**Four-wheeled patrol and inspection robot**

**Who needs it and why**
- A rental firm hires robots to substations, plants and campuses for outdoor rounds with a zoom camera and a thermal camera.
- Each hire brings new paths, untrained users, knocks and van trips.

**Volume and cost**
- 100 a year.
- Aim: €20,000 a unit, with at most €60,000 for tooling.

**Size and mass**
- At most 750 mm wide, 1,200 mm long, and 1,200 mm high in any camera position.
- Turns round on a path 1.5 m wide.
- At most 95 kg without payload.

**Driving**
- 1.5 m/s; slopes of 15°; 100 mm clear under the body.
- 6 hours a charge at 48 V and an average of 190 W.
- Carries 10 kg of customers' instruments on top.

**Seeing**
- Both cameras at least 850 mm above ground.
- Pan without end at 60°/s; tilt from straight down to straight up at 30°/s.
- Returns to a saved view within 0.2°.
- Laser scanner sees at least 270° round the robot.
- Two satellite antennas at least 450 mm apart.

**Safety**
- A touch anywhere across the front or back, at 0.15 m/s, stops it before any fixed part is hit.
- Emergency stop at least 600 mm up.
- A dead robot can be pushed for 30 minutes.

**Environment**
- IP54; -10 to 40 °C, charged indoors. Dusty sites.

**Depot work**
- Wheels, battery and damaged covers are changed singly, with hand tools.
- Any filters are changed without opening the body.

**Must mate with**
- Fleet scanner: 96 mm across, 76 mm high, 1/4-20 thread.
- Survey antennas: 5/8-11 thread, lead through its middle.
- Fleet chargers: 58 V, 15 A, by plug or docking station.

The designer's answer:

### What turning and people do to it

I budget 75 kg, so with payload the wheels carry 85 kg: 209 N each, or 417 N each when twisted ground leaves two loaded. Dry paving grips with a coefficient of about 0.8, so a wheel can meet 334 N sideways.

People will push the robot by its top. Tipping limits that push: 85 × 9.81 × 0.26 m / 0.948 m = 229 N. I use 230 N at camera height, in line with the pan axis.

### Turning round in 1.5 m

Steered front wheels at 35° on a 520 mm wheelbase give a centre radius of 520 / tan 35° = 743 mm, far too wide for the path. Skid steering turns on the spot. The bumper ends then sweep about 1.25 m, and there are no knuckles to bend. The price is torque and tyre wear.

The tyres are solid rubber, 350 × 80 mm, with 24 holes of 27 mm to soften them. Air would ride better, but punctures end a hire. The wheels have no springs, so only the tyres cushion the robot.

### Four gearmotors in a narrow tub

In a spot turn, each wheel's grip works as much lengthwise as sideways: 209 × 0.8 × 0.707 × 0.175 = 20.7 N m. On two wheels it is 41 N m. The slope asks 85 × 9.81 × sin 15° × 0.175 / 4 = 9.4 N m. A 250 W motor with a 30:1 gearbox gives 0.8 × 30 × 0.88 = 21 N m, with a peak of 45. At 500°/s the wheel runs at 1.53 m/s.

Two straight gearmotors on one axle line, each with 126 mm of motor and about 80 of gearbox, need over 400 mm. The drive plates leave 308, and even a robot 750 mm wide would leave only 398. Right-angle gearboxes lay the motors along the tub instead.

Each axle runs in its own 6205 and 6005 bearings, so the gearbox takes little but torque. With 417 N up and 334 N sideways, the keyed section bends under 61 N m. That is 61,000 / 1,250 mm³ = 49 MPa. Tripled for the keyway's notch it is 147 MPa, far below the 400 MPa or more that quenched and tempered 42CrMo4 endures in rotating bending. The housing is turned 6061, with a neck that also takes towing and lashing straps.

### The tub is the chassis

A tube frame with a separate box costs a second structure. At 100 a year, laser-cut and folded 5052 needs no tooling. One 2 mm sheet forms floor and end walls, and two 3 mm sheets form the sides. An 8 mm drive plate backs each wheel. A 3 mm bulkhead joins each axle's pair to the floor, because a wheel can bring 417 × 0.095 + 334 × 0.175 = 98 N m into the side. The heavy battery lies on the floor.

### Seeing over things, and past them

A fixed mast puts the lenses 948 mm up, and the swinging hoods reach 1,075 mm. A telescopic mast would add seals and wear for height nobody asked for. The mast is folded from 2.5 mm sheet in two pieces, 160 × 170 mm. It stands 135 mm behind the middle, away from the scanner in front. It hides 2 × atan(80/405) = 22° from the scanner, and each side box hides about 17°, so 304° stay free. The antennas stand before and behind the mast, 537 mm apart.

### Endless pan without a brake

Ready-made precision drives with brakes would strain the price. One design of worm drive serves both axes: a NEMA 17 stepper, a 2:1 belt and a 50-tooth bronze wheel. It gives 0.1 × 2 × 50 × 0.4 = 4 N m, with the motor at 60 × 100 / 6 = 1,000 rpm for 60°/s, and at half that for the tilt. Bringing two 1.5 kg pods to 60°/s in 0.25 s takes 2 × 1.5 × 0.131² × 4.2 = 0.2 N m, before housing, seals and wind.

The worm's lead angle of 4.4° holds while friction stays above 0.077. Greased steel on bronze has about 0.1 at rest; shaking lowers it, so the hold is to be tested. Backlash of 0.02 mm at 25 mm radius is 0.05°, and a magnetic ring on each wheel gives the true angle.

The 230 N push loads the upper pan bearing with 230 × 109.5 / 32 = 787 N, well inside a 6805's static rating of about 2,600 N. Pedestal and head housing are sand-cast A356, since patterns are cheap and both are hollow with thick seats. The pods are cut from one aluminium extrusion.

### Covers that can be lost

Nose, bezels and fenders are faceted and differ from each other. Moulds for them would eat the tooling budget, so they are printed in PA12 and painted. One side-box mould serves both sides, and one bumper-corner mould serves four places, so these are ASA mouldings.

The bumpers are the widest parts, at 660 mm, and take gateposts first. Each slides 14 mm on two guides and trips after 3 mm in the middle. From 0.15 m/s the robot needs 0.15 × 40 ms = 6 mm, plus 2.3 mm of braking on wet paving. That is 8.3 mm of the 11 left. Down a wet 15° slope braking takes 0.15² / (2 × 9.81 × (0.5 × cos 15° − sin 15°)) = 5.1 mm, and the stop 11.1. Guide slots let the beam swing when an end is struck, instead of jamming; a corner trips after 5.2 mm and has 11.7 left.

### Six hours, dust and cables

Electronics draw 146 W from the battery, rolling 35 and turning 9: 190 W. A 1,280 Wh iron phosphate pack with a tenth held back lasts 1,152 / 190 = 6.1 hours.

Two 92 mm fans blow in through the rear wall, and air leaves through the mast's back, clear of spray. I estimate 45 m³/h through the mats. With 130 W that warms the air by under 9 K. The mats sit under snap-on covers outside.

Head power and two network links climb the mast, cross a slip ring and pass through hollow shafts to the pods. The bumper cameras' leads hang in slack loops. A 24 V, 1.5 Ah standby pack lifts the brakes, which take 1.6 A, so a dead robot rolls for about 50 minutes.

### Building and mending it

The tub is welded and coated. Bumpers go in while it is empty, then bearing units, gearmotors, rear panel and covers. Mast, pedestal and head follow. Batteries, drivers and the loaded tray go down through two hatches, and wheels go on last. Each wheel is held by four M8 bolts. Cover screws are reached from inside; the lower ones need the tray out.

### Verdicts and weak spots

- **Size:** met at 660 × 1,066 mm, and 1,075 mm at the worst tilt. Turning: met at 1.25 m. Under the floor's screw heads: met at 130 mm.
- **Mass:** met on the 75 kg budget. The solid tyres and battery may bring it to about 83 kg, still under 95. With payload, a spot turn would then need 23 N m, a little over the rated 21, and a two-wheel turn 45, all of the peak. So the robot must be weighed before release, and at 83 kg it needs stronger gearmotors or less weight.
- **Speed and slope:** met by calculation at 1.53 m/s and 9.4 N m. Payload: 10 kg on the front hatch is to be tested. A loose load could slide off on a slope, so four M5 inserts behind the front antenna hold the instruments, 200 mm apart across and 100 mm along. They are closed below against rain, and take screws up to 10 mm under the deck's face. Six hours: 6.1 by calculation with a new, warm battery, to be tested; missed in frost or with age, as nothing is in hand. Will the buyer accept that, or a larger pack? That pack would need a roomier tub, since gearmotors, bulkhead and tray hem this one in, and its weight could take the two-wheel turn past the motors' peak.
- **Cameras:** height met at 948 mm, and at 868 for a lens that looks straight down; endless pan, ±90° tilt met, and both speeds by calculation. Saved views: to be tested; I expect 0.05 to 0.1° of play.
- **Scanner and antennas:** met at 304° with no instruments on the deck, and 537 mm. Instruments as wide as the deck, behind the front antenna, hide at most what lies between the side boxes' outer edges: 2 × atan(299/309) = 88°, which leaves 272°.
- **Touch stop:** met by calculation at bumper height on the level, to be tested; missed above the bumpers. Down a wet 15° slope it isn't shown, as 11.1 mm uses up the 11: more travel or a quicker stop must be worked out. An overhang more than 216 mm up can reach the nose or the rear panel's fittings first, and is left to scanner and sonars. Each end needs soft contact edges from bumper to deck height, ahead of its fixed parts, on the bumpers' stop circuit and with as much give after they trip as the stop on that slope needs. They must leave lamp, sonars, fans and charging strips free; their shape and added length must be worked out. From full speed the bumper is not enough; scanner and sonars must slow the robot first.
- **Emergency stop:** met at 690 mm. Pushing a dead robot: met by calculation at 50 minutes.
- **IP54 and temperature:** to be tested. The printed head lid has two screws and may lift up to 0.7 mm when hot; its thick foam must follow.
- **Depot work:** outside filters met, and single replacement except for bonded covers; times to be tested. A bezel comes off only after the nose. A side box is changed with its bonded cap, floor and antenna, and a wing with its bumper corner: these need screws, unless the buyer counts each set as one cover. The battery is slow to change: its screws are under the floor, and hatch and tray must come off first.
- **Interfaces:** met for scanner and antennas, and for the chargers' voltage and current. The fit to plug and dock is missed until the plug's pins and the dock's contact positions are matched to the fleet's.
- **Cost:** not costed, so neither €20,000 a unit nor €60,000 for tooling is shown; parts, moulds, patterns and the extrusion die must be priced. Sheet metal, printed covers, shared moulds and the worm drives serve it.

Two more faults stay open. The fenders' outer skirts clear the tyres by only 7 mm, so packed mud will rub; they must end higher, by as much as a trial in mud shows. And the worms cannot slip: 61 N on one pod already puts the pan drive's 8 N m peak on its teeth, so users must not haul the robot by a camera. Untrained ones will, and the head misses the need to bear it: each worm wheel needs a friction clutch between rim and hub that slips between 4 and 8 N m. The encoder ring can stay on the hub, which turns with the shaft. The friction faces, their springs and the room for them must be worked out, and the slip tried in grease.

The model that follows has no contact edges, clutches, higher skirts or matched charging contacts yet. It must not be released without tested inserts, contact edges, clutches, higher skirts and a bumper stop proven on a wet 15° slope, nor before plug and dock contacts match the fleet's and the buyer has answered on the battery.

design.py (build123d, millimetres) builds the pieces and their assembly, and ends with product, the parts list, where each made piece names the folder of its shop programs. Its other words: bodies: what moves as one, the first standing still; joins: how the copies of a body hold; joints: a tree, each at 0 in the pose drawn; stops: copies that meet at the end of a range; couples: gears, screws, belts and cables; rolls: how it runs on the floor; springs: their two ends; cables: drawn only; order: each copy with the way it comes from, and how far; show: about six seconds of the product at work; along: threaded on before the wire is fixed; carries: the load of its use; yearly: how many are made in a year; spec: the ratings, loads, sizes and flows of such a product; drives: what moves each axis; tools: tool points with their payload. Part 1 of 5:

FILE: design.py
"""Four-wheeled patrol and inspection robot with a twin-pod pan-tilt head."""

import math

from build123d import *

# Body datum: x to the robot's left, y rearward, z up, origin on the floor between the wheels.
# A profile is a list of (radius, height); a third number breaks that corner.
# An outline is a list of (x, y); a third number rounds that corner.

# ---- Threads and fits
PITCH = {3: 0.5, 4: 0.7, 5: 0.8, 6: 1, 8: 1.25, 10: 1.5, 12: 1.75}
TAP_DRILL = {3: 2.5, 4: 3.3, 5: 4.2, 6: 5, 8: 6.8, 10: 8.5}
CLEAR = {3: 3.4, 4: 4.5, 5: 5.5, 6: 6.6, 8: 9, 10: 11}
CSK_D = {4: 9.2, 5: 11.4}  # countersinks for ISO 10642
PILOT = {2.9: 2.3, 4.2: 3.3, 4.8: 3.8}  # holes for tapping screws
PANEL_HOLE = 22.3  # M22 panel parts, IEC 60947-5-1
LEAD_IN = 0.5
SEAT_FIT, HEAD_SEAT_FIT = 0.02, 0.01  # housings grip their bearings: N7 at the wheels, M7 in the head
DOWEL_GRIP, DOWEL_PLAY = 0.02, 0.02  # a dowel is pressed into one piece and slides into the other
DRAFT, MOULD_DRAFT, PIN_DRAFT = 1.2, 1, 0.6  # sand castings, mouldings, their cored holes
CAST_STOCK, CHEEK_STOCK, CORE_PRINT = 2, 3.3, 25
SEAM, GLUE_GAP = 0.3, 0.2  # between covers; in bonded joints
WALL = 3  # plastic covers
COVE, BOSS_COVE = WALL / 2, 0.8  # inside corners of the mouldings: between walls, and at the foot of a boss
SHUT_OFF = 4  # the lean of a step in a mould's parting
BOSS_D, MOULDED_BOSS_D, BOSS_H = 11, 8.4, 16  # screw bosses in the covers
THICK, THIN = 3, 2  # the two sheets; each is bent at a radius of its thickness, and cut edges that a hand meets are broken 0.3
# Gaskets, as cut and as squeezed: closed-cell foam by a third, rubber by a fifth
DECK_FOAM, LID_FOAM, THIN_FOAM, SOFT_SHEET, FLANGE_SHEET = (4.5, 3), (4, 2.5), (2, 1.3), (1.5, 1.2), (0.5, 0.4)
BONDED_SEALS = {4: (4.5, 7, 1), 5: (5.7, 9, 1), 6: (6.7, 10, 1)}  # under the screws in the tub's walls and floor

# ---- Wheels: z runs outward from the tyre's middle
WHEELBASE, TRACK = 520, 520
TYRE_R, TYRE_HALF = 175, 40
AXLE_Z = TYRE_R
CROWN_EDGE, SIDEWALL_R = (172, 31), 164
TYRE_HOLES, TYRE_HOLE_D, TYRE_HOLE_R = 24, 27, 147
SIPE_W, SIPE_DEPTH = 2.4, 2
SIPES = [[(-19, 3), (0, 13), (21, 15)], [(-14, 19), (-4, 26), (0, 38)]]  # three points each: round the tyre, across it
RIM_SEAT_R, RIM_LIP_R, RIM_LIP = 120, 128, 5
TYRE_GRIP = 2.5  # the tyre is stretched by 2% on its knurled seat
RIM_IN_R, RIM_MOUTH_R, RIM_FLARE_Z = 115.5, 120, 33
RIM_BACK, RIM_FACE, RIM_DISC_R = 12, 22, 62
SPOKES, SPOKE_ROOT, SPOKE_TIP = 3, (52, 25), (116, 13)  # radius, half width
SPOKE_SLOT, SPOKE_RIB = ((73, 8), (97, 4)), (4, 7)  # radius, half width; width and height of the rib along the slot
SPIGOT_D, SPIGOT_PLAY = 50, 0.06
WHEEL_BOLT, WHEEL_BOLT_R, WHEEL_BOLT_TURN = 8, 49, 10
CAP_RIM, CAP_TOP_R, CAP_ROOM, CAP_SEAT, CAP_POCKET_D = 4, 42, 14, 3, 17
HUB_R, HUB_BACK, HUB_BOSS_R, HUB_END, HUB_NOSE = 58, 0, 22, -12, 25
HUB_HOLE_D, HUB_HOLE_R = 25, 41

# ---- Bearing unit: z runs outward from the tub's side
JOURNAL_D, COLLAR_D, STUB_D = 25, 35, 16
OUTER_BEARING, INNER_BEARING = (25, 52, 15), (25, 47, 12)  # 6205 and 6005 with C3 clearance, as both rings of each are pressed
AXLE_SEAL = (35, 52, 7)
INNER_AT, OUTER_AT, AXLE_SEAL_AT = 5, 57, 74
STUB_END, JOURNAL_END, HUB_AT, AXLE_END = -45, 1, 83, 119.5
HUB_KEY, STUB_KEY = (8, 7, 25, 4), (5, 5, 25, 3)  # DIN 6885: width, height, length, depth in the shaft
HUB_KEY_AT, STUB_KEY_AT = 101, -27
AXLE_TAP, AXLE_TAP_DEPTH = 10, 25
# DIN 471 circlips: groove, thickness, back, lug, gap, width of a lug, plier holes
CLIP_25, CLIP_8 = (23.9, 1.2, 3, 4.4, 4.2, 4, 2), (7.6, 0.8, 1.5, 3.2, 1.8, 2.4, 1.2)
CARRIER_SPIGOT_D, CARRIER_FLANGE_D, CARRIER_FLANGE, CARRIER_D, CARRIER_END = 58, 82, 8, 59, 81.5
CARRIER_NECK, CARRIER_NECK_D = (20, 54), 50  # between the bearings
GEARBOX_PILOT, GEARBOX_BOLT_R = 50, 35  # 60 mm gearbox flange
DRIVE_PLATE_W, DRIVE_PLATE_T, DRIVE_PLATE_TOP = 100, 8, 219  # it stands on the floor
AXLE_HOLE = CARRIER_SPIGOT_D + 0.3

# ---- Tub and deck
TUB_X, TUB_FRONT, TUB_REAR, TUB_Z, TUB_CORNER = 165, -425, 485, 134, 25
DECK_Z, DECK_X, DECK_DRIP = 425, 166, 10
HATCH_SEAMS, HATCH_GAP = (45, 225), 1  # a hatch lifts off before the mast, and one behind it
FRAME_T, FRAME_W, STRAPS, MAST_MEMBER_Y = 5, 22, ((28, 85), (185, 242)), (55, 215)
FRAME_Z = DECK_Z - THICK - DECK_FOAM[1] - FRAME_T
FLOOR_Z = TUB_Z + THIN
MEMBER, MEMBER_HOLE_X = 12, 110  # cross members
BULKHEAD_Y, BULKHEAD_WINDOW, BULKHEAD_WINDOW_X = 299, (44, 24), 112  # a key reaches the bumper's screws through the windows
TRAY_Y, TRAY_HALF, TRAY_LIP, TRAY_MEMBER_Z = (-382, 14), 135, 14, 306.5
BUFFER, TRAY_WINDOW = 15, 64  # the windows let air up to the computer and the controller
TRAY_Z = TRAY_MEMBER_Z + MEMBER / 2 + BUFFER + THIN
DECK_SCREW_X, DECK_SCREW_Y, END_SCREW_Y = 154, (-380, -172, 36, 73, 197, 234, 440), (-414, 36, 234, 474)
DECK_STANDOFF_D, MAST_WASHER = 7.1, (6.4, 17, DECK_FOAM[1])  # the deck is screwed down on these, not on its foam
CABLE_HOLE, GROMMET_RING = 16, 3.2

# ---- Nose, fenders and side boxes
NOSE_Y, CHIN_Y, BROW_Y = -459, -444, -432
BROW_Z, CHEEK_Z, CHIN_Z, BEZEL_Z = 403, 351, 308, 269
BROW_X, NOSE_X, CHIN_X, BROW_ROUND = 159, 164, 128, (14, 7)
BEZEL_CHEEK, BEZEL_CHIN = (190, -476, 349), (139, -448, BEZEL_Z)
LAMP_Z, LAMP, LAMP_T, LAMP_ROUND, LAMP_SUNK, LAMP_WINDOW = 382, (310, 34), 4, 1, 3, (296, 22)
LAMP_BOARD, LAMP_BOARD_Y, LAMP_HOLES = (280, 40), -446, (160, 32)
NOSE_SCREWS = [(x, z) for x in (-108, 108) for z in (330, 408)]
BEZEL_SCREWS, NOSE_DRAIN_X, NOSE_DRAIN = [(45, 288), (112, 288)], 78, (8, 6)
SONAR, SONAR_DEPTH, SONAR_SCREWS, SONAR_LEAD = 44, 20, [(-14, 12), (14, 12)], (0, 12)
NOSE_SONAR_Y, NOSE_SONAR_Z = -440, 306
LEDGE, LEDGE_HALF, LEDGE_Z, LEDGE_ROUND = 12, 132, 224, 3
LEDGE_SCREW_X, LEDGE_TAP_DEPTH = 90, 7
FENDER_X, FENDER_TOP, FENDER_EDGE, FENDER_Z = 261, 412.5, 405, 357
FENDER_GROOVE, FENDER_LIP = (250, 381), 4
FENDER_CORNER, FENDER_END, TAIL_CORNER, TAIL_END = -399, -198, 328, 462
WAIST_X, WAIST_Y, WAIST_Z = 225, 148, 385
FENDER_SCREW_Z, FRONT_FENDER_SCREWS, REAR_FENDER_SCREWS = 385, (-380, -290, -180), (175, 280, 390)
FENDER_RIB_X = 210
BOX_Z, BOX_STEP_Z, BOX_TOP, BOX_CAP_TOP = 290, 379, 424, 482  # the step rises from the outer face to the deck
BOX_X, BOX_HALF, BOX_ROOT, BOX_CORNER, BOX_STEP = 310, 58, 78, 7, 4
BOX_CAP_X, BOX_CAP_HALF, BOX_CAP_IN = 299, 46, 216
BOX_SCREWS = [(y, z) for y in (-84, 84) for z in (325, 365)]
BOX_LEAD_Z, BOX_LIP = 362, 10  # cables into the tub
RADIO_X = 250
BOX_BASE_Z, BOX_BASE_X, BOX_BASE_HALF, BOX_VENT = 274, (250, 308), 52, 3
BRACKET_X, BRACKET_Z, BRACKET_W, BRACKET_LEG = 286, 218, 56, 24
BRACKET_SCREWS = [(270, -18), (270, 18)]
SIDE_SONAR_Z = 246

# ---- Bumpers and rear panel: x across, y up, z outward from the tub's end wall
# At the end of its travel the beam's face is still 1 mm ahead of the lamp's lens and the sonar, the foremost fixed parts behind it.
BUMPER_Z, BUMPER_TRAVEL, BEAM_FACE, BEAM_HALF, BEAM_END = 178, 14, 50, 38, 211
GUIDE_X, GUIDE_D, GUIDE_L, GUIDE_BOSS_D, GUIDE_BOSS_L = 100, 10, 60, 20, 14
BUSH, BUSH_SPIGOT, BUSH_SCREW_Y, GUIDE_SEAL_D = (28, 52), (22, 16), 18, 14
# A guide screw runs in a level slot with a short waist at its head, and cannot cock there: struck at one end, the beam swings about the far screw's head.
# It meets its buffer after 3.6 degrees, and the slots leave 5. A corner trips its switch after 5.2 mm and has 11.7 left; the middle has 11.
GUIDE_SLOT, GUIDE_WAIST, GUIDE_WAIST_L, GUIDE_WASHER = (16, 10.3), (11.2, 10.3), 2, (10.5, 20, 2)
CAMERA_LOOP = ((0, 0, 20), (26, 24, 18), (72, 24, 15))  # the corners of the slack loop in which a driving camera's leads reach their grommet
GUIDE_SEAT = BEAM_FACE - THICK - GUIDE_BOSS_L
SPRING_D, SPRING_WIRE, SPRING_COILS, SPRING_FREE = 15, 1.4, 7, 42
SWITCH_X, SWITCH_D, SWITCH_RANGE, SWITCH_TRIP = 55, 18, 15, 3  # two nuts set each switch to trip after 3 mm
STOP_BUFFER_X, STOP_BUFFER, STOP_BUFFER_TAP = 124, (20, 30), 8  # the travel ends on rubber, 3 mm before the beam would touch the tub
CORNER_X, CORNER_FACE, CORNER_HALF, CORNER_STEP = (135, 150, 187, 224), BEAM_FACE + 18, 32, 4
CORNER_SCREWS = [(164, 0), (200, 0)]
WING_TIP, WING_BACK, WING_HALF, WING_TIP_LOW = 328, BEAM_FACE - 15, 30, -13
WING_KNEE, WING_KNEE_R, WING_TIP_T, WING_TIP_R = 266, 100, 13, 9
TONGUE = (30, 32, 18)  # length, height, thickness
REFLECTOR_X, REFLECTOR_H, REFLECTOR_Y, REFLECTOR_T, DIMPLE = 238, 22, 4, 2, 6
PAD, PAD_T = (62, 80), 5
PANEL_Z, PANEL_X, REAR_SONAR_Z = 394, {"release": -84, "reset": -28, "isolator": 28, "socket": 84}, 305
FAN_AT, FAN, FAN_T, FAN_HOLES, FAN_BORE, FAN_HUB_D = ((-86, 328), (86, 328)), 92, 25, 82.5, 89, 36
FAN_GUARD_T, GUARD_BARS, MAT_T, VENT, VENT_CATCH = 4, (8, 1.6), 6, 96, (30, 0.5, 2)  # pitch and width; length, undercut and height
LOUVRES, LOUVRE, LOUVRE_PITCH = 7, (84, 9), 12
CONTACT_Z, CONTACT_BLOCK, CONTACT_BLOCK_T, CONTACT_SCREW_X, CONTACT_FOOT_D = 248, (142, 58), 20, 60, 9
STRIP, STRIP_T, STRIP_PITCH, STRIP_SCREW_X = (110, 10), 8, 16, 40
STRIP_POST, STRIP_POST_HOLE = (4, 7, 25, 8), 11  # thread, across flats, length, stud; it passes the block without bearing on it
POTTING_DEPTH, POTTING_GAP = 6, 1  # resin fills a well in the block's back, the posts' holes and the gap round each strip

# ---- Deck fittings and mast
LIDAR_Y, LIDAR_D, LIDAR_H, LIDAR_WINDOW = -355, 96, 76, (22, 63)
LIDAR_DOWEL_X, LIDAR_DOWEL, LIDAR_LEAD = 38, (4, 8), (0, 28)
PAYLOAD_HOLES, PAYLOAD_AT = (200, 100), (0, -80)  # customers' instruments are screwed down here
DECK_INSERT, DECK_INSERT_THREAD = (6.4, 0.9, 8.7, 11), (5, 7.5)  # shank, its length, body, its height; thread and its depth in the body
ANTENNA_Y, DISH_R, DISH_RIM, DISH_H = (-212, 325), 69, 44, 66
DISH_VENT_AT, DISH_VENT_D, DISH_SCREWS, DISH_SCREW_R = (27, 23), 16, 6, 56
STALK_D, STALK_H, ANTENNA_FOOT_D, ANTENNA_FOOT_T, FOOT_COLLAR_D, ANTENNA_FOOT_H = 18, 74, 80, 10, 24, 16
STALK_BORE, STALK_TAIL, STALK_STUD, STALK_WASHER = 6, 34, 14, (13, 24, 2.5)
ANTENNA_THREAD, ANTENNA_PITCH = 0.625 * IN, IN / 11  # 5/8-11 UNC survey mount
MAST_Y, MAST, MAST_R, MAST_WALL, MAST_H = 135, (160, 170), 10, 2.5, 321
MAST_LIP = 28  # its two welded seams lie so far round from a corner, behind and on the right
MAST_PLATE_T, MAST_FLANGE_T = 5, 8
MAST_BOLTS, MAST_SCREWS, MAST_WAY = (80, 124), (132, 142), (135, 104)
MICROPHONE_Z, MICROPHONE_D, MICROPHONE_H, MICROPHONE_HOLE = 690, 82, 20, 22.5
STOP_Z, OUTLET_Z, DECK_WINDOW = 690, (490, 600), (130, 96)  # stop button and air outlets on the mast's back, and the air's way up to them

# ---- Pedestal: z runs up from the mast's top plate
PLATE_TOP = -SOFT_SHEET[1]
PLATE_UNDER = PLATE_TOP - MAST_PLATE_T
PEDESTAL_Z = DECK_Z + MAST_H + SOFT_SHEET[1] - PLATE_UNDER
RISER_R, RISER_H, RISER_WALL = 71, 28, 4.5
RIB_R, RIB_AT, RIB_TURN = 7, 72.5, 63
FLANGE, FLANGE_T, FLANGE_R, DRIVER_HOLE = (162, 172), 13, 12, 12
CONE_R, NECK_R, PEDESTAL_H = 80, 57, 104
PAD_HALF, PAD_TOP, SOCKET_AT, SOCKET_SEAT, SOCKET_SEAT_D = 43, 78, (28, 60), 78, 25
PAN_FACE, PAN_FACE_R, PAN_HUB_R, PAN_HUB_TOP = 82, 59, 25, 130
HEAD_BEARING, BEARING_SHOULDER_D = (25, 37, 7), 34  # 6805 with C3 clearance
WAVE_WASHER, WAVES, WAVE_FREE, WAVE_FITTED = (25.2, 28.8, 0.35), 4, 1.3, 0.7  # one on each head shaft takes the play out of its bearings, with 60 N
HEAD_SEAT_R = (HEAD_BEARING[1] - HEAD_SEAT_FIT) / 2
PAN_SEAL, TILT_SEAL, PAN_UPPER_AT = (30, 40, 7), (25, 40, 7), 114
SHAFT_D, SHAFT_BORE, SPINDLE_BORE, SHAFT_FLAT = 25, 10, 12, (8, 0.8)
SPINDLE_FLANGE_D, SPINDLE_FLANGE, SPINDLE_PILOT_D, SPINDLE_BOLT_R = 54, (131, 138), 22, 20
SLIP_RING_D, SLIP_RING_L, SLIP_RING_BOLT_R, PAN_LEAD_AT = 22, 42, 17.5, (0, -45)
ROTOR_SLOT, ROTOR_SLOT_AT, ROTOR_HOLE, ROTOR_LEAD_R = (12, 4), 5, 20, 2.4  # the lug of the slip ring's rotor floats in a slot in the spindle's end

# ---- Worm drive, for pan and tilt: z along the wheel's axis, x along the worm's
MODULE, WHEEL_TEETH, WORM_PITCH_D, PRESSURE_ANGLE = 1, 50, 13, 20
BACKLASH = 0.02  # as set at the tightest tooth; with the wheel's run-out, 0.05 to 0.1 degrees are all the motion that an axis loses
LEAD_ANGLE = math.degrees(math.asin(MODULE / WORM_PITCH_D))
WORM_LEAD = math.pi * MODULE / math.cos(math.radians(LEAD_ANGLE))
WHEEL_PITCH_R = WHEEL_TEETH * MODULE / 2 / math.cos(math.radians(LEAD_ANGLE))
WORM_Y = WHEEL_PITCH_R + WORM_PITCH_D / 2
DRIVE_FACE, WHEEL_HALF, WHEEL_HUB_D, WHEEL_HUB_END, SET_SCREW_AT = 18, 4, 38, -14, -9
WHEEL_OUTSIDE_D, WHEEL_SEAT_D, WHEEL_GRIP, WHEEL_CLOSURE = 53, 32, 0.06, 0.02  # the bronze rim is pressed on its hub, which closes the hub's bore to H7
ENCODER_RING, WHEEL_NOSE_D = (31, 37, 8), 28.6
WORM_BEARING, WORM_FLANGE = (8, 16, 5), (18, 1.1)  # F688
WORM_SEAT_D, WORM_FIT, WORM_SLIP = WORM_BEARING[1] + 0.01, 0.004, 0.01  # H7; k5 at the pulley, g5 at the nut
WORM_HALF, WORM_NECK_D, WORM_ENDS = 13, 10.2, (-37, 44)
# A lock nut draws the inner ring at the short end inward, until both bearings are preloaded against their flanges and the worm has no end float.
WORM_THREAD, WORM_RELIEF, WORM_WASHER, WORM_NUT, WORM_TAKE_UP = 6, (4.7, 2), (6.4, 11, 1.6), (10, 5.2, 7), 0.5
CHEEK_IN, CHEEK_OUT, FORK_Y, FORK_STEP, FORK_BASE, FORK_LEG, FORK_R = 19, 25, (19, 57), 50, 9, -12, 7.5
WORM_SHOULDER = CHEEK_OUT + WORM_FLANGE[1] - WORM_BEARING[2]
FORK_SCREWS, READER_SCREWS, DRIVE_GRIP = [(-11, 28), (11, 28), (0, 43)], [(-9, -29), (9, -29)], 12
FORK_DOWELS, FORK_DOWEL, FORK_DOWEL_IN = [(-18, 43), (18, 43)], (4, 20), 5  # they take the worm's thrust
FORK_SLOT = (FORK_DOWEL[0] + 1, FORK_DOWEL[0] + DOWEL_PLAY)  # the bracket slides on them toward the wheel, to set the mesh
STEPPER, STEPPER_L, STEPPER_HOLES, STEPPER_PILOT = 42.3, 34, 31, 22  # NEMA 17
BELT_PITCH, BELT_W, PULLEY_TEETH, PULLEY_AT, BELT_CENTRES = 2, 6, (20, 40), 28, 39.49  # GT2 belt, 140 long
MOTOR_Y, BELT_TAKE_UP = 38, 1  # the motor slides so far each way in its slots
MOTOR_Z = -math.sqrt(BELT_CENTRES**2 - (MOTOR_Y - WORM_Y) ** 2)

# ---- Head: origin where the pan and tilt axes cross
TILT_Z = PEDESTAL_Z + 195
HEAD_X, HEAD_Y, HEAD_NOSE, HEAD_NOSE_R, HEAD_BLEND, HEAD_CORNER = 80, 70, 93, 62, 30, 9
HEAD_TOP, HEAD_CHIN, NECK_TOP, HEAD_CONE = 26, -45, -77, (115, -52)
NECK_END = PEDESTAL_Z + PEDESTAL_H + 1 - TILT_Z
HEAD_SEAT = PEDESTAL_Z + SPINDLE_FLANGE[1] - TILT_Z
HEAD_WALL, HEAD_FLOOR, TILT_FACE, TILT_FACE_Y, TILT_FACE_Z = 5, -50, 62, (-58, 42), -27
TILT_BEARING_AT = 64
FLOOR_WEB = 60  # the floor runs into both cheeks over this width
LID_AXIS, LID_R, LID_EDGE_R, LID_SCREW_Y, LID_SEAT = -38, 114.5, 102, 80, 37
LID_GAP, LID_LIP = 1.3, 1  # the foam lies in a rebate of the lid, behind a lip that stops short of the housing
LID_Z, LID_BOSS, LID_FOOT_D = HEAD_TOP + LID_GAP, (28, 14), 8
HEAD_BOARD, HEAD_BOARD_HOLES, HEAD_BOARD_Y = (144, 52), (136, 44), 10  # it stands on the housing, sockets up
BOARD_POST, BOARD_POST_TAP = (3, 5.5, 8, 6), 7  # thread, across flats, length, stud
DRAIN_Y, DRAIN_DEPTH = -85, (8, 24)
POD_X, POD, POD_R, POD_HALF, POD_WALL = 131, (96, 106), 9, 80, 2.5
POD_PORT, POD_PAD, POD_RIB, POD_RECESS = (82, 92), (8, 36), (12, 3), 3
POD_BOLT_R, POD_ACCESS, CAMERA_SCREW_Y, CAMERA_SEAT = 9, 25, 25, (16, 20, 62)
POD_DOWEL, POD_DOWEL_IN = (3, 10), 6  # one in each end of the tilt shaft keeps the pods level with each other
POD_BEZEL_T, ZOOM_WINDOW, ZOOM_BOSS, ZOOM_BOSS_R, ZOOM_FRAME = 9, 72, (84, 88), 12, 1
THERMAL_WINDOW, THERMAL_BOSS, THERMAL_BOSS_R, THERMAL_BOSS_H, FRAME_HOLES = 58, (70, 84), 6, 10, (58, 72)
WINDOW_LAP, WINDOW_T, WINDOW_SUNK = 3, 2, 2
HOOD_Y, HOOD_LOW, HOOD_IN, HOOD_GAP, HOOD_BEND, HOOD_ROUND, HOOD_SCREW_Y = (-96, 112), -30, -45, 2, 8, 12, 50

# ---- Electrics
BOARD_T, BOARD_CORNER, BOARD_HOLE, STANDOFF_H = 1.6, 2, 3.2, 8
CONTROLLER, CONTROLLER_AT, CONTROLLER_HOLES = (120, 112), (-58, -222), (110, 102)
CONTROLLER_PLUGS = {"supply": (-42, -49), "lamp": (-30, -49), "nose": (-15, -49), "right": (1, -49), "right sonar": (17, -49), "left": (33, -49), "left sonar": (54, -34),
                    "computer": (54, 0), "bus": (54, -16), "dock": (54, 14), "left fan": (54, 24), "right fan": (54, 34), "rear": (39, 49), "pan encoder": (25, 49), "pan motor": (-5, 49), "head": (-23, 49),
                    "safety": (-41, 49)}
HEAD_PLUGS = {"thermal": (-58, -13), "thermal link": (-48, -13), "thermal supply": (-58, -2), "slip ring": (-58, 13),
              "zoom": (58, 14), "zoom link": (48, 14), "zoom supply": (58, 3), "encoder": (66, -7), "motor": (52, -20)}
LAMP_PLUG, PLUG_H, PLUG_PITCH = (3, -15), 4, (14, 14)
# Cased units: size, the middle of the underside, the spacing and thread of the tapped holes there, and the number of plugs
ON_FLOOR = {
    "Servo driver": ((150, 90, 32), [(0, -352), (0, 412)], (130, 70), 4, 7),
    "Safety relay": ((112, 45, 70), [(0, 180)], (80, 0), 4, 15),
    "Inertial unit": ((46, 46, 22), [(0, 72)], (34, 0), 4, 3),
    "Contactor": ((56, 46, 62), [(-38, 333)], (44, 0), 4, 4),
    "Fuse block": ((84, 50, 36), [(42, 333)], (64, 0), 4, 6),
    "Dock diode": ((56, 40, 20), [(-110, 385)], (44, 0), 4, 4),
    "Brake economiser": ((46, 30, 24), [(-110, 330)], (34, 0), 4, 2),
    "Standby pack": ((44, 80, 72), [(112, 360)], (0, 60), 4, 2),
    "Battery": ((144, 290, 178), [(0, -149)], (100, 240), 6, 3),
}
ON_TRAY = {
    "Computer": ((160, 126, 52), [(-42, -70)], (100, 100), 4, 6),
    "Router": ((92, 70, 26), [(72, -222)], (70, 0), 4, 10),
    "Satellite receiver": ((58, 96, 26), [(88, -70)], (0, 76), 4, 4),
    "Converter 24 V": ((64, 58, 24), [(-84, -328)], (48, 0), 4, 4),
    "Converter 12 V": ((64, 58, 24), [(0, -328)], (48, 0), 4, 5),
    "Converter 5 V": ((64, 58, 24), [(84, -328)], (48, 0), 4, 3),
}
UNITS = {**ON_FLOOR, **ON_TRAY, "Gas sensor": ((40, 50, 30), [(212, 0)], (0, 36), 4, 1)}


# ==== Sketches and cutters that many pieces share
def ring_of(radius, count, start=0):
    return [(radius * math.cos(a), radius * math.sin(a)) for a in (math.radians(start + k * 360 / count) for k in range(count))]


def grid_of(across, along, middle=(0, 0)):
    """The corners of a rectangle; its two ends, if one side is 0."""
    return sorted({(middle[0] + i * across / 2, middle[1] + j * along / 2) for i in (-1, 1) for j in (-1, 1)})


def mirrored(half):
    """The whole outline from its half at +x."""
    return [*half, *[(-p[0], *p[1:]) for p in reversed(half) if p[0]]]


def broken(profile):
    """The profile's points, with its chamfers drawn out."""
    points = []
    for k, p in enumerate(profile):
        if len(p) == 2:
            points.append(p)
            continue
        for q in (profile[k - 1], profile[(k + 1) % len(profile)]):
            share = p[2] / math.dist(p[:2], q[:2])
            points.append((p[0] + (q[0] - p[0]) * share, p[1] + (q[1] - p[1]) * share))
    return points


def outline(points, plane=Plane.XY):
    with BuildSketch(plane) as sketch:
        with BuildLine():
            Polyline(*[p[:2] for p in points], close=True)
        make_face()
        for x, y, radius in (p for p in points if len(p) == 3):
            fillet(sketch.vertices().sort_by_distance((x, y, 0))[0], radius)
    return sketch.sketch


def half_section(profile):
    return outline(broken(profile), Plane.XZ)


def circles(points, d, plane=Plane.XY):
    with BuildSketch(plane) as sketch:
        with Locations(*points):
            Circle(d / 2)
    return sketch.sketch


def oblong(size, radius=0, plane=Plane.XY, at=((0, 0),)):
    with BuildSketch(plane) as sketch:
        with Locations(*at):
            RectangleRounded(*size, radius) if radius else Rectangle(*size)
    return sketch.sketch


def stadium(size, plane=Plane.XY, at=((0, 0),), turn=0):
    with BuildSketch(plane) as sketch:
        with Locations(*at):
            SlotOverall(*size, rotation=turn)
    return sketch.sketch


def folded(line, thickness, plane, radius=None):
    """The section of a bent sheet whose metal lies on the left of the line."""
    radius, line = radius or thickness, [Vector(*p) for p in line]
    ways = [(b - a).normalized() for a, b in zip(line, line[1:])]
    near, far = [], []
    for p, before, after in zip(line, [ways[0], *ways], [*ways, ways[-1]]):
        shift = Vector(0, 0, 1).cross(before + after) * (thickness / (1 + before.dot(after)))
        turn = before.cross(after).Z
        radii = [(), ()] if abs(turn) < 1e-6 else [(radius + thickness,), (radius,)][:: 1 if turn > 0 else -1]
        near.append((p.X, p.Y, *radii[0]))
        far.append((p.X + shift.X, p.Y + shift.Y, *radii[1]))
    return outline(near + far[::-1], plane)


def at_x(x):
    return Plane.YZ.offset(x)


def at_y(y):
    """Sketches on it are in (x, z); its normal points forward."""
    return Plane.XZ.offset(-y)


def at_z(z):
    return Plane.XY.offset(z)


def drill_depth(m, depth):
    return depth + 3 * PITCH[m]


def tapped(points, m, depth, plane):
    """Blind tapped holes that go in against the plane's normal."""
    with BuildPart() as holes:
        extrude(circles(points, m, plane), -depth)
        extrude(circles(points, TAP_DRILL[m], plane), -drill_depth(m, depth))
    return holes.part


def countersunk(points, m, depth, plane):
    with BuildPart() as holes:
        extrude(circles(points, CLEAR[m], plane), -depth)
        with Locations(*[plane.location * Pos(*p) for p in points]):
            Cone(0, CSK_D[m] / 2, CSK_D[m] / 2, align=(Align.CENTER, Align.CENTER, Align.MAX))
    return holes.part


def gasket(face, sheet, *holes):
    with BuildPart() as cut:
        extrude(face, sheet[0], dir=UP)
        for hole in holes:
            extrude(hole, sheet[0], dir=UP, mode=CUT)
    return cut.part


def facet(a, b, c, inside, sunk=0):
    """The plane through three points, facing away from a point inside, and sunk below them."""
    normal = (Vector(b) - Vector(a)).cross(Vector(c) - Vector(a)).normalized()
    return Plane(origin=a, z_dir=normal if normal.dot(Vector(a) - Vector(inside)) > 0 else -normal).offset(-sunk)


def inside_corners(part):
    """The edges in which two faces meet in a notch."""
    faces = [(face, set(face.edges())) for face in part.faces()]

    def notched(edge):
        normals = [face.normal_at(edge @ 0.5) for face, edges in faces if edge in edges]
        return len(normals) == 2 and normals[0].get_angle(normals[1]) > 20 and part.is_inside(edge @ 0.5 + (normals[0] - normals[1]).normalized() * 0.05)

    return part.edges().filter_by(notched)


def edges_beyond(shapes, x=-math.inf, z=-math.inf):
    """The edges past two levels; of a room, all but those on its open sides."""
    return shapes.edges().filter_by(lambda edge: edge.center().X > x + 0.1 and edge.center().Z > z + 0.1)


CUT, KEEP = Mode.SUBTRACT, Mode.INTERSECT
UP, FORWARD, LEFT = Vector(0, 0, 1), Vector(0, -1, 0), Vector(1, 0, 0)


# ==== Wheels
WHEEL_BOLTS = ring_of(WHEEL_BOLT_R, 4, WHEEL_BOLT_TURN)


def tyre_body(sunk=0):
    """The plain tyre, with its tread sunk so much."""
    (edge_r, edge_z), lip_z = CROWN_EDGE, TYRE_HALF - RIM_LIP
    bead = [(SIDEWALL_R - sunk, TYRE_HALF), (RIM_LIP_R + SEAM, TYRE_HALF), (RIM_LIP_R + SEAM, lip_z), (RIM_SEAT_R - TYRE_GRIP, lip_z)]
    with BuildPart() as tyre:
        with BuildSketch(Plane.XZ):
            with BuildLine():
                Polyline(*bead, *[(r, -z) for r, z in reversed(bead)])
                crown = ThreePointArc((edge_r - sunk, -edge_z), (TYRE_R - sunk, 0), (edge_r - sunk, edge_z))
                TangentArc(crown @ 1, bead[0], tangent=crown % 1)
                TangentArc(crown @ 0, (SIDEWALL_R - sunk, -TYRE_HALF), tangent=-(crown % 0))
            make_face()
        revolve(axis=Axis.Z)
    return tyre.part


def make_tyre():
    step = 360 / TYRE_HOLES
    spread = 2 * TYRE_R * math.tan(math.radians(step / 2))
    with BuildPart() as sipes:
        with BuildSketch(at_x(TYRE_R + 1)):
            for points in SIPES:
                with BuildLine(mode=Mode.PRIVATE) as middle:
                    ThreePointArc(*points)
                SlotArc(middle.line.edge(), SIPE_W)
        extrude(amount=SIDEWALL_R - TYRE_R - 4)
        add(tyre_body(SIPE_DEPTH), mode=CUT)
    with BuildPart() as block:  # one pitch of one half of the tread
        add(tyre_body())
        extrude(outline([(0, 0), (2 * TYRE_R, -spread), (2 * TYRE_R, spread)]), TYRE_HALF, dir=UP, mode=KEEP)
        add(sipes.part, mode=CUT)
    half = block.part.fuse(*[Rot(0, 0, k * step) * block.part for k in range(1, TYRE_HOLES)], glue=True)
    with BuildPart() as tyre:
        add(half)
        add(Rot(0, 0, step / 2) * Rot(180, 0, 0) * half)
        extrude(circles(ring_of(TYRE_HOLE_R, TYRE_HOLES), TYRE_HOLE_D), TYRE_HALF, both=True, mode=CUT)
    return tyre.part


def rim_in_r(z):
    """The barrel's cast inside opens both ways from the parting."""
    return RIM_IN_R + abs(z - RIM_BACK) * math.tan(math.radians(DRAFT))


def spoke_star():
    """The cast spokes, with their ribbed slots."""
    (root_r, root), (tip_r, tip), rib = SPOKE_ROOT, SPOKE_TIP, SPOKE_RIB[0] / 2
    with BuildPart() as slot:
        with BuildSketch(at_z(RIM_FACE)):
            for r, half in SPOKE_SLOT:
                with Locations((r, 0)):
                    Circle(half)
            (near, wide), (far, slim) = SPOKE_SLOT
            lean = (wide - slim) / (far - near)
            flank = [(r + half * lean, half * math.sqrt(1 - lean**2)) for r, half in SPOKE_SLOT]
            add(outline([*flank, *[(x, -y) for x, y in reversed(flank)]]))
        extrude(amount=RIM_BACK - RIM_FACE, taper=2 * DRAFT)
    with BuildPart() as spoke:
        extrude(outline([(root_r, -root), (tip_r, -tip), (tip_r, tip), (root_r, root)], at_z(RIM_BACK)), RIM_FACE - RIM_BACK, taper=2 * DRAFT)
        add(slot.part, mode=CUT)
        extrude(outline([(root_r, -rib), (far + 2 * slim, -rib), (far + 2 * slim, rib), (root_r, rib)], at_z(RIM_BACK)), SPOKE_RIB[1], taper=2 * DRAFT)
    with BuildPart() as star:
        with PolarLocations(0, SPOKES):
            add(spoke.part)
    return star.part


RIM_OUT = [(RIM_LIP_R, -TYRE_HALF, 1), (RIM_LIP_R, RIM_LIP - TYRE_HALF), (RIM_SEAT_R, RIM_LIP - TYRE_HALF),
           (RIM_SEAT_R, TYRE_HALF - RIM_LIP), (RIM_LIP_R, TYRE_HALF - RIM_LIP), (RIM_LIP_R, TYRE_HALF, 1)]
RIM_IN = [(RIM_MOUTH_R, TYRE_HALF), *[(rim_in_r(z), z) for z in (RIM_FLARE_Z, RIM_BACK, -TYRE_HALF)]]
RIM_DISC_TOP_R = RIM_DISC_R - (RIM_FACE - RIM_BACK) * math.tan(math.radians(2 * DRAFT))


def make_rim():
    with BuildPart() as rim:
        revolve(half_section(RIM_OUT + RIM_IN), Axis.Z)
        revolve(half_section([(SPIGOT_D / 2, RIM_BACK, LEAD_IN), (RIM_DISC_R, RIM_BACK), (RIM_DISC_TOP_R, RIM_FACE), (SPIGOT_D / 2, RIM_FACE)]), Axis.Z)
        add(spoke_star())
        extrude(circles(WHEEL_BOLTS, CLEAR[WHEEL_BOLT], at_z(RIM_BACK)), RIM_FACE - RIM_BACK, mode=CUT)
    return rim.part


CAP_H = TYRE_HALF - RIM_FACE
CAP_OUT = [(0, CAP_H), (CAP_TOP_R, CAP_H), (RIM_DISC_R, CAP_RIM), (RIM_DISC_R, 0, LEAD_IN)]
CAP_IN = [(SPIGOT_D / 2, 0, LEAD_IN), (SPIGOT_D / 2, CAP_ROOM), (0, CAP_ROOM)]


def make_hub_cap():
    with BuildPart() as cap:
        revolve(half_section(CAP_OUT + CAP_IN), Axis.Z)
        extrude(circles(WHEEL_BOLTS, CLEAR[WHEEL_BOLT]), CAP_H, mode=CUT)
        extrude(circles(WHEEL_BOLTS, CAP_POCKET_D, at_z(CAP_SEAT)), CAP_H, mode=CUT)
    return cap.part


# ==== Tub, deck and mast
AXLE_Y = (-WHEELBASE / 2, WHEELBASE / 2)
END_X = TUB_X - TUB_CORNER
TUB_LINE = [(END_X, TUB_FRONT), (TUB_X, TUB_FRONT + TUB_CORNER), (TUB_X, TUB_REAR - TUB_CORNER), (END_X, TUB_REAR)]
GEARBOX_SCREWS, CARRIER_SCREWS = ring_of(GEARBOX_BOLT_R, 4, 45), ring_of(GEARBOX_BOLT_R, 4)[:3]
FENDER_SCREWS = [(y, FENDER_SCREW_Z) for y in FRONT_FENDER_SCREWS + REAR_FENDER_SCREWS]
SONAR_LEAD_D = 8


def shifted(points, x, y):
    return [(p[0] + x, p[1] + y) for p in points]


def make_left_side():
    with BuildPart() as side:
        extrude(folded(TUB_LINE, THICK, at_z(TUB_Z)), FRAME_Z - TUB_Z, dir=UP)
        holes = [([(y, AXLE_Z) for y in AXLE_Y], AXLE_HOLE), ([(0, BOX_LEAD_Z)], CABLE_HOLE), (FENDER_SCREWS + BOX_SCREWS, CLEAR[4]),
                 ([p for y in AXLE_Y for p in shifted(GEARBOX_SCREWS + CARRIER_SCREWS, y, AXLE_Z)], CLEAR[5])]
        for points, d in holes:
            extrude(circles(points, d, at_x(TUB_X)), -THICK, mode=CUT)
    return side.part


def make_right_side():
    with BuildPart() as side:
        mirror(make_left_side(), Plane.YZ)
    return side.part


FRONT_WALL = Plane((0, TUB_FRONT, 0), x_dir=LEFT, z_dir=FORWARD)
REAR_WALL = Plane((0, TUB_REAR, 0), x_dir=-LEFT, z_dir=-FORWARD)
GUIDES, SWITCHES, STOP_BUFFERS = (grid_of(2 * x, 0) for x in (GUIDE_X, SWITCH_X, STOP_BUFFER_X))
LEDGE_SCREWS = grid_of(2 * LEDGE_SCREW_X, 0)
STRIP_SCREWS = [(x, CONTACT_Z + k * STRIP_PITCH) for k in (-1, 0, 1) for x in (-STRIP_SCREW_X, STRIP_SCREW_X)]
CONTACT_SCREWS, CONTACT_WINDOW = grid_of(2 * CONTACT_SCREW_X, 0, (0, CONTACT_Z)), (2 * STRIP_SCREW_X + 16, 2 * STRIP_PITCH + 14)
VENT_SCREWS, BUSH_SCREWS, BUMPER_LEAD = grid_of(FAN_HOLES, FAN_HOLES), grid_of(0, 2 * BUSH_SCREW_Y), CAMERA_LOOP[-1][:2]
FAN_SCREWS, GUIDE_FIXINGS = ([p for middle in middles for p in shifted(points, *middle)] for points, middles in ((VENT_SCREWS, FAN_AT), (BUSH_SCREWS, GUIDES)))
NOSE_LEAD = (0, 365)
BELLY_LINE = [(TUB_FRONT, FRAME_Z), (TUB_FRONT, TUB_Z), (TUB_REAR, TUB_Z), (TUB_REAR, FRAME_Z)]


def feet(name):
    _, places, spacing, *_ = UNITS[name]
    return [p for place in places for p in grid_of(*spacing, place)]


def make_belly():
    wall_x, floor_x = END_X - THICK * math.sqrt(0.5), TUB_X - THICK
    step, corner = 2 * THIN + 1, floor_x - wall_x + THICK * math.sqrt(0.5)  # from an end wall to the floor's flare, and to its widest
    front, rear = ([(wall_x, y), (wall_x, y + way * step), (floor_x - corner + step, y + way * step), (floor_x, y + way * corner, THICK)]
                   for y, way in ((TUB_FRONT, 1), (TUB_REAR, -1)))
    plan = front + rear[::-1]
    with BuildPart() as belly:
        extrude(folded(BELLY_LINE, THIN, Plane.YZ), TUB_X, both=True)
        extrude(outline(mirrored(plan)), DECK_Z, dir=UP, mode=KEEP)
        bumper = [(shifted(GUIDE_FIXINGS, 0, BUMPER_Z), CLEAR[4]), (shifted(SWITCHES, 0, BUMPER_Z), SWITCH_D + 0.3), (shifted(STOP_BUFFERS, 0, BUMPER_Z), CLEAR[6]),
                  (shifted([BUMPER_LEAD], 0, BUMPER_Z), CABLE_HOLE)]
        for points, d in [*bumper, (NOSE_SCREWS + mirrored(BEZEL_SCREWS) + shifted(LEDGE_SCREWS, 0, LEDGE_Z), CLEAR[4]), ([NOSE_LEAD], CABLE_HOLE)]:
            extrude(circles(points, d, FRONT_WALL), -THIN, mode=CUT)
        for points, d in [*bumper, ([(x, PANEL_Z) for x in PANEL_X.values()], PANEL_HOLE), (shifted(SONAR_SCREWS, 0, REAR_SONAR_Z), CLEAR[3]),
                          (shifted([SONAR_LEAD], 0, REAR_SONAR_Z), SONAR_LEAD_D), (CONTACT_SCREWS, CLEAR[4]), (FAN_SCREWS, CLEAR[5]), (FAN_AT, FAN_BORE)]:
            extrude(circles(points, d, REAR_WALL), -THIN, mode=CUT)
        for wall in (FRONT_WALL, REAR_WALL):
            extrude(stadium([v + SEAM for v in BUSH_SPIGOT], wall, shifted(GUIDES, 0, BUMPER_Z)), -THIN, mode=CUT)
        extrude(oblong(CONTACT_WINDOW, 4, REAR_WALL, [(0, CONTACT_Z)]), -THIN, mode=CUT)
        for name, (*_, m, _) in ON_FLOOR.items():
            extrude(circles(feet(name), CLEAR[m], at_z(TUB_Z)), THIN, mode=CUT)
    return belly.part


def make_ledge():
    """The bar over the front bumper; its back lies on z = 0."""
    with BuildPart() as ledge:
        extrude(oblong((LEDGE, LEDGE), LEDGE_ROUND, Plane.YZ, [(0, LEDGE / 2)]), LEDGE_HALF, both=True)
        add(tapped(LEDGE_SCREWS, 4, LEDGE_TAP_DEPTH, Plane(Rot(180, 0, 0))), mode=CUT)
    return ledge.part


MAST_BOLT_AT = grid_of(*MAST_BOLTS, (0, MAST_Y))
DECK_SCREWS = mirrored([*[(DECK_SCREW_X, y) for y in DECK_SCREW_Y], *[(DECK_SCREW_X / 2, y) for y in END_SCREW_Y]])
DECK_LINE = mirrored([(DECK_X + DECK_DRIP, DECK_Z - DECK_DRIP), (DECK_X, DECK_Z)])
DECK_PANELS = {"Front hatch": (TUB_FRONT + SEAM, HATCH_SEAMS[0] - HATCH_GAP), "Mast deck": HATCH_SEAMS, "Rear hatch": (HATCH_SEAMS[1] + HATCH_GAP, TUB_REAR + 1)}
LIDAR_DOWELS, DOWEL_HOLE, STALK_HOLE = grid_of(2 * LIDAR_DOWEL_X, 0, (0, LIDAR_Y)), LIDAR_DOWEL[0] - 0.03, 12.5
DECK_INSERTS = grid_of(*PAYLOAD_HOLES, PAYLOAD_AT)


def deck_screws(panel):
    start, end = DECK_PANELS[panel]
    return [(x, y) for x, y in DECK_SCREWS if start < y < end]


def deck_panel(panel, holes):
    (start, end), tail = DECK_PANELS[panel], TUB_REAR - TUB_CORNER
    plan = [(2 * DECK_X, TUB_FRONT), (2 * DECK_X, tail), (DECK_X - THICK, tail), (DECK_X - THICK, tail + THICK), (END_X, TUB_REAR + 1)]
    with BuildPart() as deck:
        extrude(folded(DECK_LINE, THICK, at_y(start)), end - start, dir=-FORWARD)
        extrude(outline(mirrored(plan)), DECK_Z, dir=UP, mode=KEEP)
        for points, d in holes:
            extrude(circles(points, d, at_z(DECK_Z)), -THICK, mode=CUT)
        add(countersunk(deck_screws(panel), 4, THICK, at_z(DECK_Z)), mode=CUT)
    return deck.part


def make_front_hatch():
    return deck_panel("Front hatch", [([(0, ANTENNA_Y[0])], STALK_HOLE), ([(0, LIDAR_Y)], 6.8), (LIDAR_DOWELS, DOWEL_HOLE), (DECK_INSERTS, DECK_INSERT[0]), (shifted([LIDAR_LEAD], 0, LIDAR_Y), CABLE_HOLE)])


def make_mast_deck():
    with BuildPart() as deck:
        add(deck_panel("Mast deck", [(MAST_BOLT_AT, CLEAR[6])]))
        extrude(oblong(DECK_WINDOW, 12, at_z(DECK_Z), [(0, MAST_Y)]), -THICK, mode=CUT)
    return deck.part


def make_rear_hatch():
    return deck_panel("Rear hatch", [([(0, ANTENNA_Y[1])], STALK_HOLE)])


MAST_INSIDE = (MAST[0] - 2 * MAST_WALL, MAST[1] - 2 * MAST_WALL)
PEDESTAL_SCREWS, SLIP_RING_SCREWS = ring_of(RIB_AT, 4, RIB_TURN), ring_of(SLIP_RING_BOLT_R, 3, 90)


MAST_SIDE, MAST_END, MAST_BEND = MAST[0] / 2, MAST[1] / 2, MAST_R - MAST_WALL
MAST_LINE = [(-MAST_SIDE, MAST_LIP - MAST_END), (-MAST_SIDE, -MAST_END), (MAST_SIDE, -MAST_END), (MAST_SIDE, MAST_END), (MAST_SIDE - MAST_LIP, MAST_END)]
MAST_BACK_LINE = [MAST_LINE[-1], (-MAST_SIDE, MAST_END), MAST_LINE[0]]
OUTLETS = [(0, z - DECK_Z) for z in OUTLET_Z]
OUTLET_SCREWS = [p for middle in OUTLETS for p in shifted(VENT_SCREWS, *middle)]


def make_mast():
    with BuildPart() as mast:
        extrude(folded(MAST_LINE, MAST_WALL, Plane.XY, MAST_BEND), MAST_H, dir=UP)
        extrude(circles([(0, MICROPHONE_Z - DECK_Z)], MICROPHONE_HOLE, at_y(-MAST_END)), -MAST_WALL, mode=CUT)
    return mast.part


def make_mast_back():
    with BuildPart() as back:
        extrude(folded(MAST_BACK_LINE, MAST_WALL, Plane.XY, MAST_BEND), MAST_H, dir=UP)
        for points, d in (([(0, STOP_Z - DECK_Z)], PANEL_HOLE), (OUTLETS, FAN_BORE), (OUTLET_SCREWS, PILOT[4.8])):
            extrude(circles(points, d, at_y(MAST_END)), MAST_WALL, mode=CUT)
    return back.part


def make_mast_plate():
    with BuildPart() as plate:
        extrude(oblong(FLANGE, FLANGE_R), MAST_PLATE_T)
        for points, d in ((SLIP_RING_SCREWS, 4), ([(0, 0)], ROTOR_HOLE), ([PAN_LEAD_AT], CABLE_HOLE)):
            extrude(circles(points, d), MAST_PLATE_T, mode=CUT)
        add(countersunk(grid_of(*MAST_SCREWS), 5, MAST_PLATE_T, at_z(MAST_PLATE_T)), mode=CUT)
        add(countersunk([(x, -y) for x, y in PEDESTAL_SCREWS], 5, MAST_PLATE_T, Plane(Rot(180, 0, 0))), mode=CUT)
    return plate.part


STALK_THREAD, STALK_RELIEF, STALK_NECKS, STALK_SHANK = 12, 4, (9.4, 12.6), ANTENNA_FOOT_H + 1.5
STALK_LEAD, STALK_LEAD_ANGLE = 1.5, 20  # the shank's end leads into the O-ring, ISO 3601-2; its edges are polished round

STALK_CONE = [(STALK_THREAD / 2 - STALK_LEAD * math.tan(math.radians(STALK_LEAD_ANGLE)), -STALK_SHANK), (STALK_THREAD / 2, STALK_LEAD - STALK_SHANK)]
FOOT_BORE, FOOT_RING, FOOT_GLAND = 12.2, (12, 2), 2.8  # an O-ring in the chamfer seals shank, foot and deck
STALK_OUT = [(STALK_THREAD / 2, -STALK_TAIL, 1.2), (STALK_THREAD / 2, -STALK_SHANK - STALK_RELIEF), (STALK_NECKS[0] / 2, -STALK_SHANK - STALK_RELIEF),
             (STALK_NECKS[0] / 2, -STALK_SHANK), *STALK_CONE, (STALK_THREAD / 2, 0), (STALK_D / 2, 0),
             (STALK_D / 2, STALK_H), (STALK_NECKS[1] / 2, STALK_H), (STALK_NECKS[1] / 2, STALK_H + STALK_RELIEF), (ANTENNA_THREAD / 2, STALK_H + STALK_RELIEF),
             (ANTENNA_THREAD / 2, STALK_H + STALK_STUD, 1.6)]
STALK_IN = [(STALK_BORE / 2, STALK_H + STALK_STUD), (STALK_BORE / 2, -STALK_TAIL)]
FOOT_OUT = [(ANTENNA_FOOT_D / 2, 0, LEAD_IN), (ANTENNA_FOOT_D / 2, ANTENNA_FOOT_T, 1.5), (FOOT_COLLAR_D / 2, ANTENNA_FOOT_T), (FOOT_COLLAR_D / 2, ANTENNA_FOOT_H, 1)]
FOOT_IN = [(FOOT_BORE / 2, ANTENNA_FOOT_H), (FOOT_BORE / 2, 0, FOOT_GLAND)]


def make_antenna_stalk():
    with BuildPart() as stalk:
        revolve(half_section(STALK_OUT + STALK_IN), Axis.Z)
    return stalk.part


def make_antenna_foot():
    with BuildPart() as foot:
        revolve(half_section(FOOT_OUT + FOOT_IN), Axis.Z)
    return foot.part


# ==== Printed covers, in the body datum
def cover_bosses(points, plane, length=BOSS_H):
    """Bosses that stand on the plane, along its normal."""
    with BuildPart() as bosses:
        extrude(circles(points, BOSS_D, plane), length)
    return bosses.part


def pilots(points, plane, d=4.2, depth=BOSS_H - 1, taper=0):
    with BuildPart() as holes:
        extrude(circles(points, PILOT[d] + depth * math.tan(math.radians(taper)), plane), depth, taper=taper)
    return holes.part


def nose_body(sunk=0):
    back, slant = TUB_FRONT + sunk, 0.4 * sunk
    side = [(back, DECK_Z - sunk), (BROW_Y + slant, DECK_Z - sunk, BROW_ROUND[0] - sunk), (NOSE_Y + sunk, BROW_Z - slant, BROW_ROUND[1] - sunk),
            (NOSE_Y + sunk, CHEEK_Z), (CHIN_Y + sunk, CHIN_Z + sunk), (back, CHIN_Z + sunk)]
    front = [(BROW_X - sunk, DECK_Z), (NOSE_X - sunk, BROW_Z), (NOSE_X - sunk, CHEEK_Z + slant), (CHIN_X - slant - sunk, CHIN_Z)]
    with BuildPart() as body:
        extrude(outline(side, Plane.YZ), 2 * NOSE_X, both=True)
        extrude(outline(mirrored(front), Plane.XZ), -2 * NOSE_Y, dir=FORWARD, mode=KEEP)
    return body.part


def sonar_notch():
    with BuildPart() as notch:
        extrude(oblong((SONAR + 2 * SEAM, SONAR + 2 * SEAM), 0, at_y(NOSE_SONAR_Y), [(0, NOSE_SONAR_Z)]), SONAR_DEPTH)
    return notch.part


def nose_drains():
    """Rain that passes the nose's upper seam runs down the tub's wall and out below."""
    with BuildPart() as drains:
        extrude(oblong(NOSE_DRAIN, 0, at_z(BEZEL_Z - 1), grid_of(2 * NOSE_DRAIN_X, 0, (0, TUB_FRONT))), CHIN_Z - BEZEL_Z + 2 * WALL)
    return drains.part


LAMP_SCREWS = grid_of(*LAMP_HOLES, (0, LAMP_Z))
LAMP_POST = (LAMP_PLUG[0] + 10, LAMP_Z - LAMP_HOLES[1] / 2)  # bears the push on the plug


def make_nose():
    with BuildPart() as inside:
        add(cover_bosses(NOSE_SCREWS, FRONT_WALL, TUB_FRONT - NOSE_Y))
        extrude(circles(LAMP_SCREWS + [LAMP_POST], 7, at_y(LAMP_BOARD_Y)), LAMP_BOARD_Y - NOSE_Y)
        extrude(oblong((SONAR + 2 * WALL, SONAR + 2 * WALL), 0, at_y(NOSE_SONAR_Y + WALL), [(0, NOSE_SONAR_Z)]), SONAR_DEPTH)
        extrude(stadium([v + 2 * WALL for v in LAMP], at_y(NOSE_Y), [(0, LAMP_Z)]), -LAMP_SUNK - WALL)  # the floor of the lens's recess
        add(nose_body(), mode=KEEP)
    with BuildPart() as nose:
        add(nose_body())
        add(nose_body(WALL), mode=CUT)
        add(inside.part)
        add([sonar_notch(), nose_drains()], mode=CUT)
        extrude(stadium(LAMP_WINDOW, at_y(NOSE_Y), [(0, LAMP_Z)]), -LAMP_SUNK - WALL, mode=CUT)
        extrude(stadium((LAMP[0] + 2 * SEAM, LAMP[1] + 2 * SEAM), at_y(NOSE_Y), [(0, LAMP_Z)]), -LAMP_SUNK, mode=CUT)
        add(pilots(NOSE_SCREWS, FRONT_WALL), mode=CUT)
        add(pilots(LAMP_SCREWS, at_y(LAMP_BOARD_Y), 2.9, 8.5), mode=CUT)
        for points, d in ((SONAR_SCREWS, CLEAR[3]), ([SONAR_LEAD], SONAR_LEAD_D)):
            extrude(circles(shifted(points, 0, NOSE_SONAR_Z), d, at_y(NOSE_SONAR_Y)), -WALL, mode=CUT)
    return nose.part


def make_lamp_lens():
    with BuildPart() as lens:
        extrude(stadium(LAMP), LAMP_T)
        fillet(lens.edges().group_by(Axis.Z)[-1], LAMP_ROUND)
    return lens.part


def bezel_rib(inner, outer, sunk=0):
    """A section of the band: from its inner to its outer front edge, and back to the tub."""
    a, b = Vector(inner), Vector(outer)
    along = (b - a).normalized() * sunk
    front = [a + along - FORWARD * sunk, b - along - FORWARD * sunk]
    return Face(Wire.make_polygon([*front, *[Vector(p.X, TUB_FRONT + sunk, p.Z) for p in reversed(front)]]))


def make_left_bezel():
    ribs = [((BROW_X + SEAM, BROW_Y, DECK_Z), (TUB_X, BROW_Y - 1, DECK_Z)),
            ((NOSE_X + SEAM, NOSE_Y - 1, BROW_Z), (TUB_X + 7, NOSE_Y - 3, BROW_Z)),
            ((NOSE_X + SEAM, NOSE_Y - 4, CHEEK_Z - SEAM), BEZEL_CHEEK),
            ((CHIN_X + SEAM, CHIN_Y - 2, CHIN_Z - SEAM), BEZEL_CHIN),
            ((SEAM / 2, CHIN_Y - 2, CHIN_Z - SEAM), (SEAM / 2, *BEZEL_CHIN[1:]))]
    pocket_end = [(SONAR / 2 + 2 * WALL, *p[1:]) for p in ribs[-1]]
    with BuildPart() as bezel:
        loft([bezel_rib(*rib) for rib in ribs], ruled=True)
        loft([bezel_rib(*rib, WALL + 1) for rib in (*ribs[2:4], pocket_end)], ruled=True, mode=CUT)
        add(cover_bosses(BEZEL_SCREWS, FRONT_WALL, BOSS_H + 3))
        add(pilots(BEZEL_SCREWS, FRONT_WALL), mode=CUT)
        add([sonar_notch(), nose_drains()], mode=CUT)
    return bezel.part


def make_right_bezel():
    with BuildPart() as bezel:
        mirror(make_left_bezel(), Plane.YZ)
    return bezel.part


SHOULDER_X = DECK_X + DECK_DRIP + 1


def shoulder_z(x):
    return FENDER_TOP + (FENDER_EDGE - FENDER_TOP) * (x - SHOULDER_X) / (FENDER_X - SHOULDER_X)


def fender_body(start, end, facets, sunk=0):
    """The grooved section from start to end, trimmed by facets; sunk, it is the room inside, open below."""
    section = [(TUB_X + sunk, FENDER_Z - sunk), (FENDER_X - sunk, FENDER_Z - sunk), (FENDER_X - sunk, FENDER_Z + FENDER_LIP),
               (FENDER_GROOVE[0] - 1.2 * sunk, FENDER_GROOVE[1]), (FENDER_X - sunk, FENDER_EDGE - FENDER_LIP), (FENDER_X - sunk, FENDER_EDGE - sunk),
               (SHOULDER_X, FENDER_TOP - sunk), (TUB_X + sunk, FENDER_TOP - sunk)]
    with BuildPart() as body:
        extrude(outline(section, at_y(start + sunk)), end - start - 2 * sunk, dir=-FORWARD)
        for corners in facets:
            split(bisect_by=facet(*corners, (SHOULDER_X, (start + end) / 2, FENDER_SCREW_Z), sunk), keep=Keep.BOTTOM)
    return body.part


def fender_ribs(screws):
    """Gussets from each screw's boss up to the skin."""
    with BuildPart() as ribs:
        for y, z in screws:
            section = [(TUB_X + 1, z), (TUB_X + BOSS_H, z), (FENDER_RIB_X, shoulder_z(FENDER_RIB_X) - 1), (SHOULDER_X, FENDER_TOP - 1), (TUB_X + 1, FENDER_TOP - 1)]
            extrude(outline(section, at_y(y)), THIN / 2, both=True)
    return ribs.part


def bezel_room(more):
    """What the bezel's post takes from the front fender."""
    cheek_x, _, cheek_z = BEZEL_CHEEK
    with BuildPart() as room:
        extrude(outline([(0, DECK_Z), (TUB_X + more, DECK_Z), (cheek_x + more, cheek_z), (0, cheek_z)], at_y(TUB_FRONT + more)), 80, dir=FORWARD)
    return room.part


def make_front_left_fender():
    corner, brow = (FENDER_X, FENDER_CORNER, FENDER_EDGE), (TUB_X + 7, NOSE_Y + 5, BROW_Z - 5)
    facets = [(corner, brow, BEZEL_CHEEK), (corner, brow, (TUB_X + 3, BROW_Y - 2, FENDER_TOP)),
              ((FENDER_X, FENDER_END, 0), (FENDER_X, FENDER_END, 1), (WAIST_X, -WAIST_Y, 0))]
    screws = [(y, FENDER_SCREW_Z) for y in FRONT_FENDER_SCREWS]
    with BuildPart() as room:
        add(fender_body(BEZEL_CHEEK[1], -WAIST_Y - SEAM, facets, WALL))
        add(bezel_room(SEAM + WALL), mode=CUT)
    with BuildPart() as fender:
        add(fender_body(BEZEL_CHEEK[1], -WAIST_Y - SEAM, facets))
        add(bezel_room(SEAM), mode=CUT)
        add(room.part, mode=CUT)
        add([cover_bosses(screws, at_x(TUB_X)), fender_ribs(screws)])
        add(pilots(screws, at_x(TUB_X)), mode=CUT)
    return fender.part
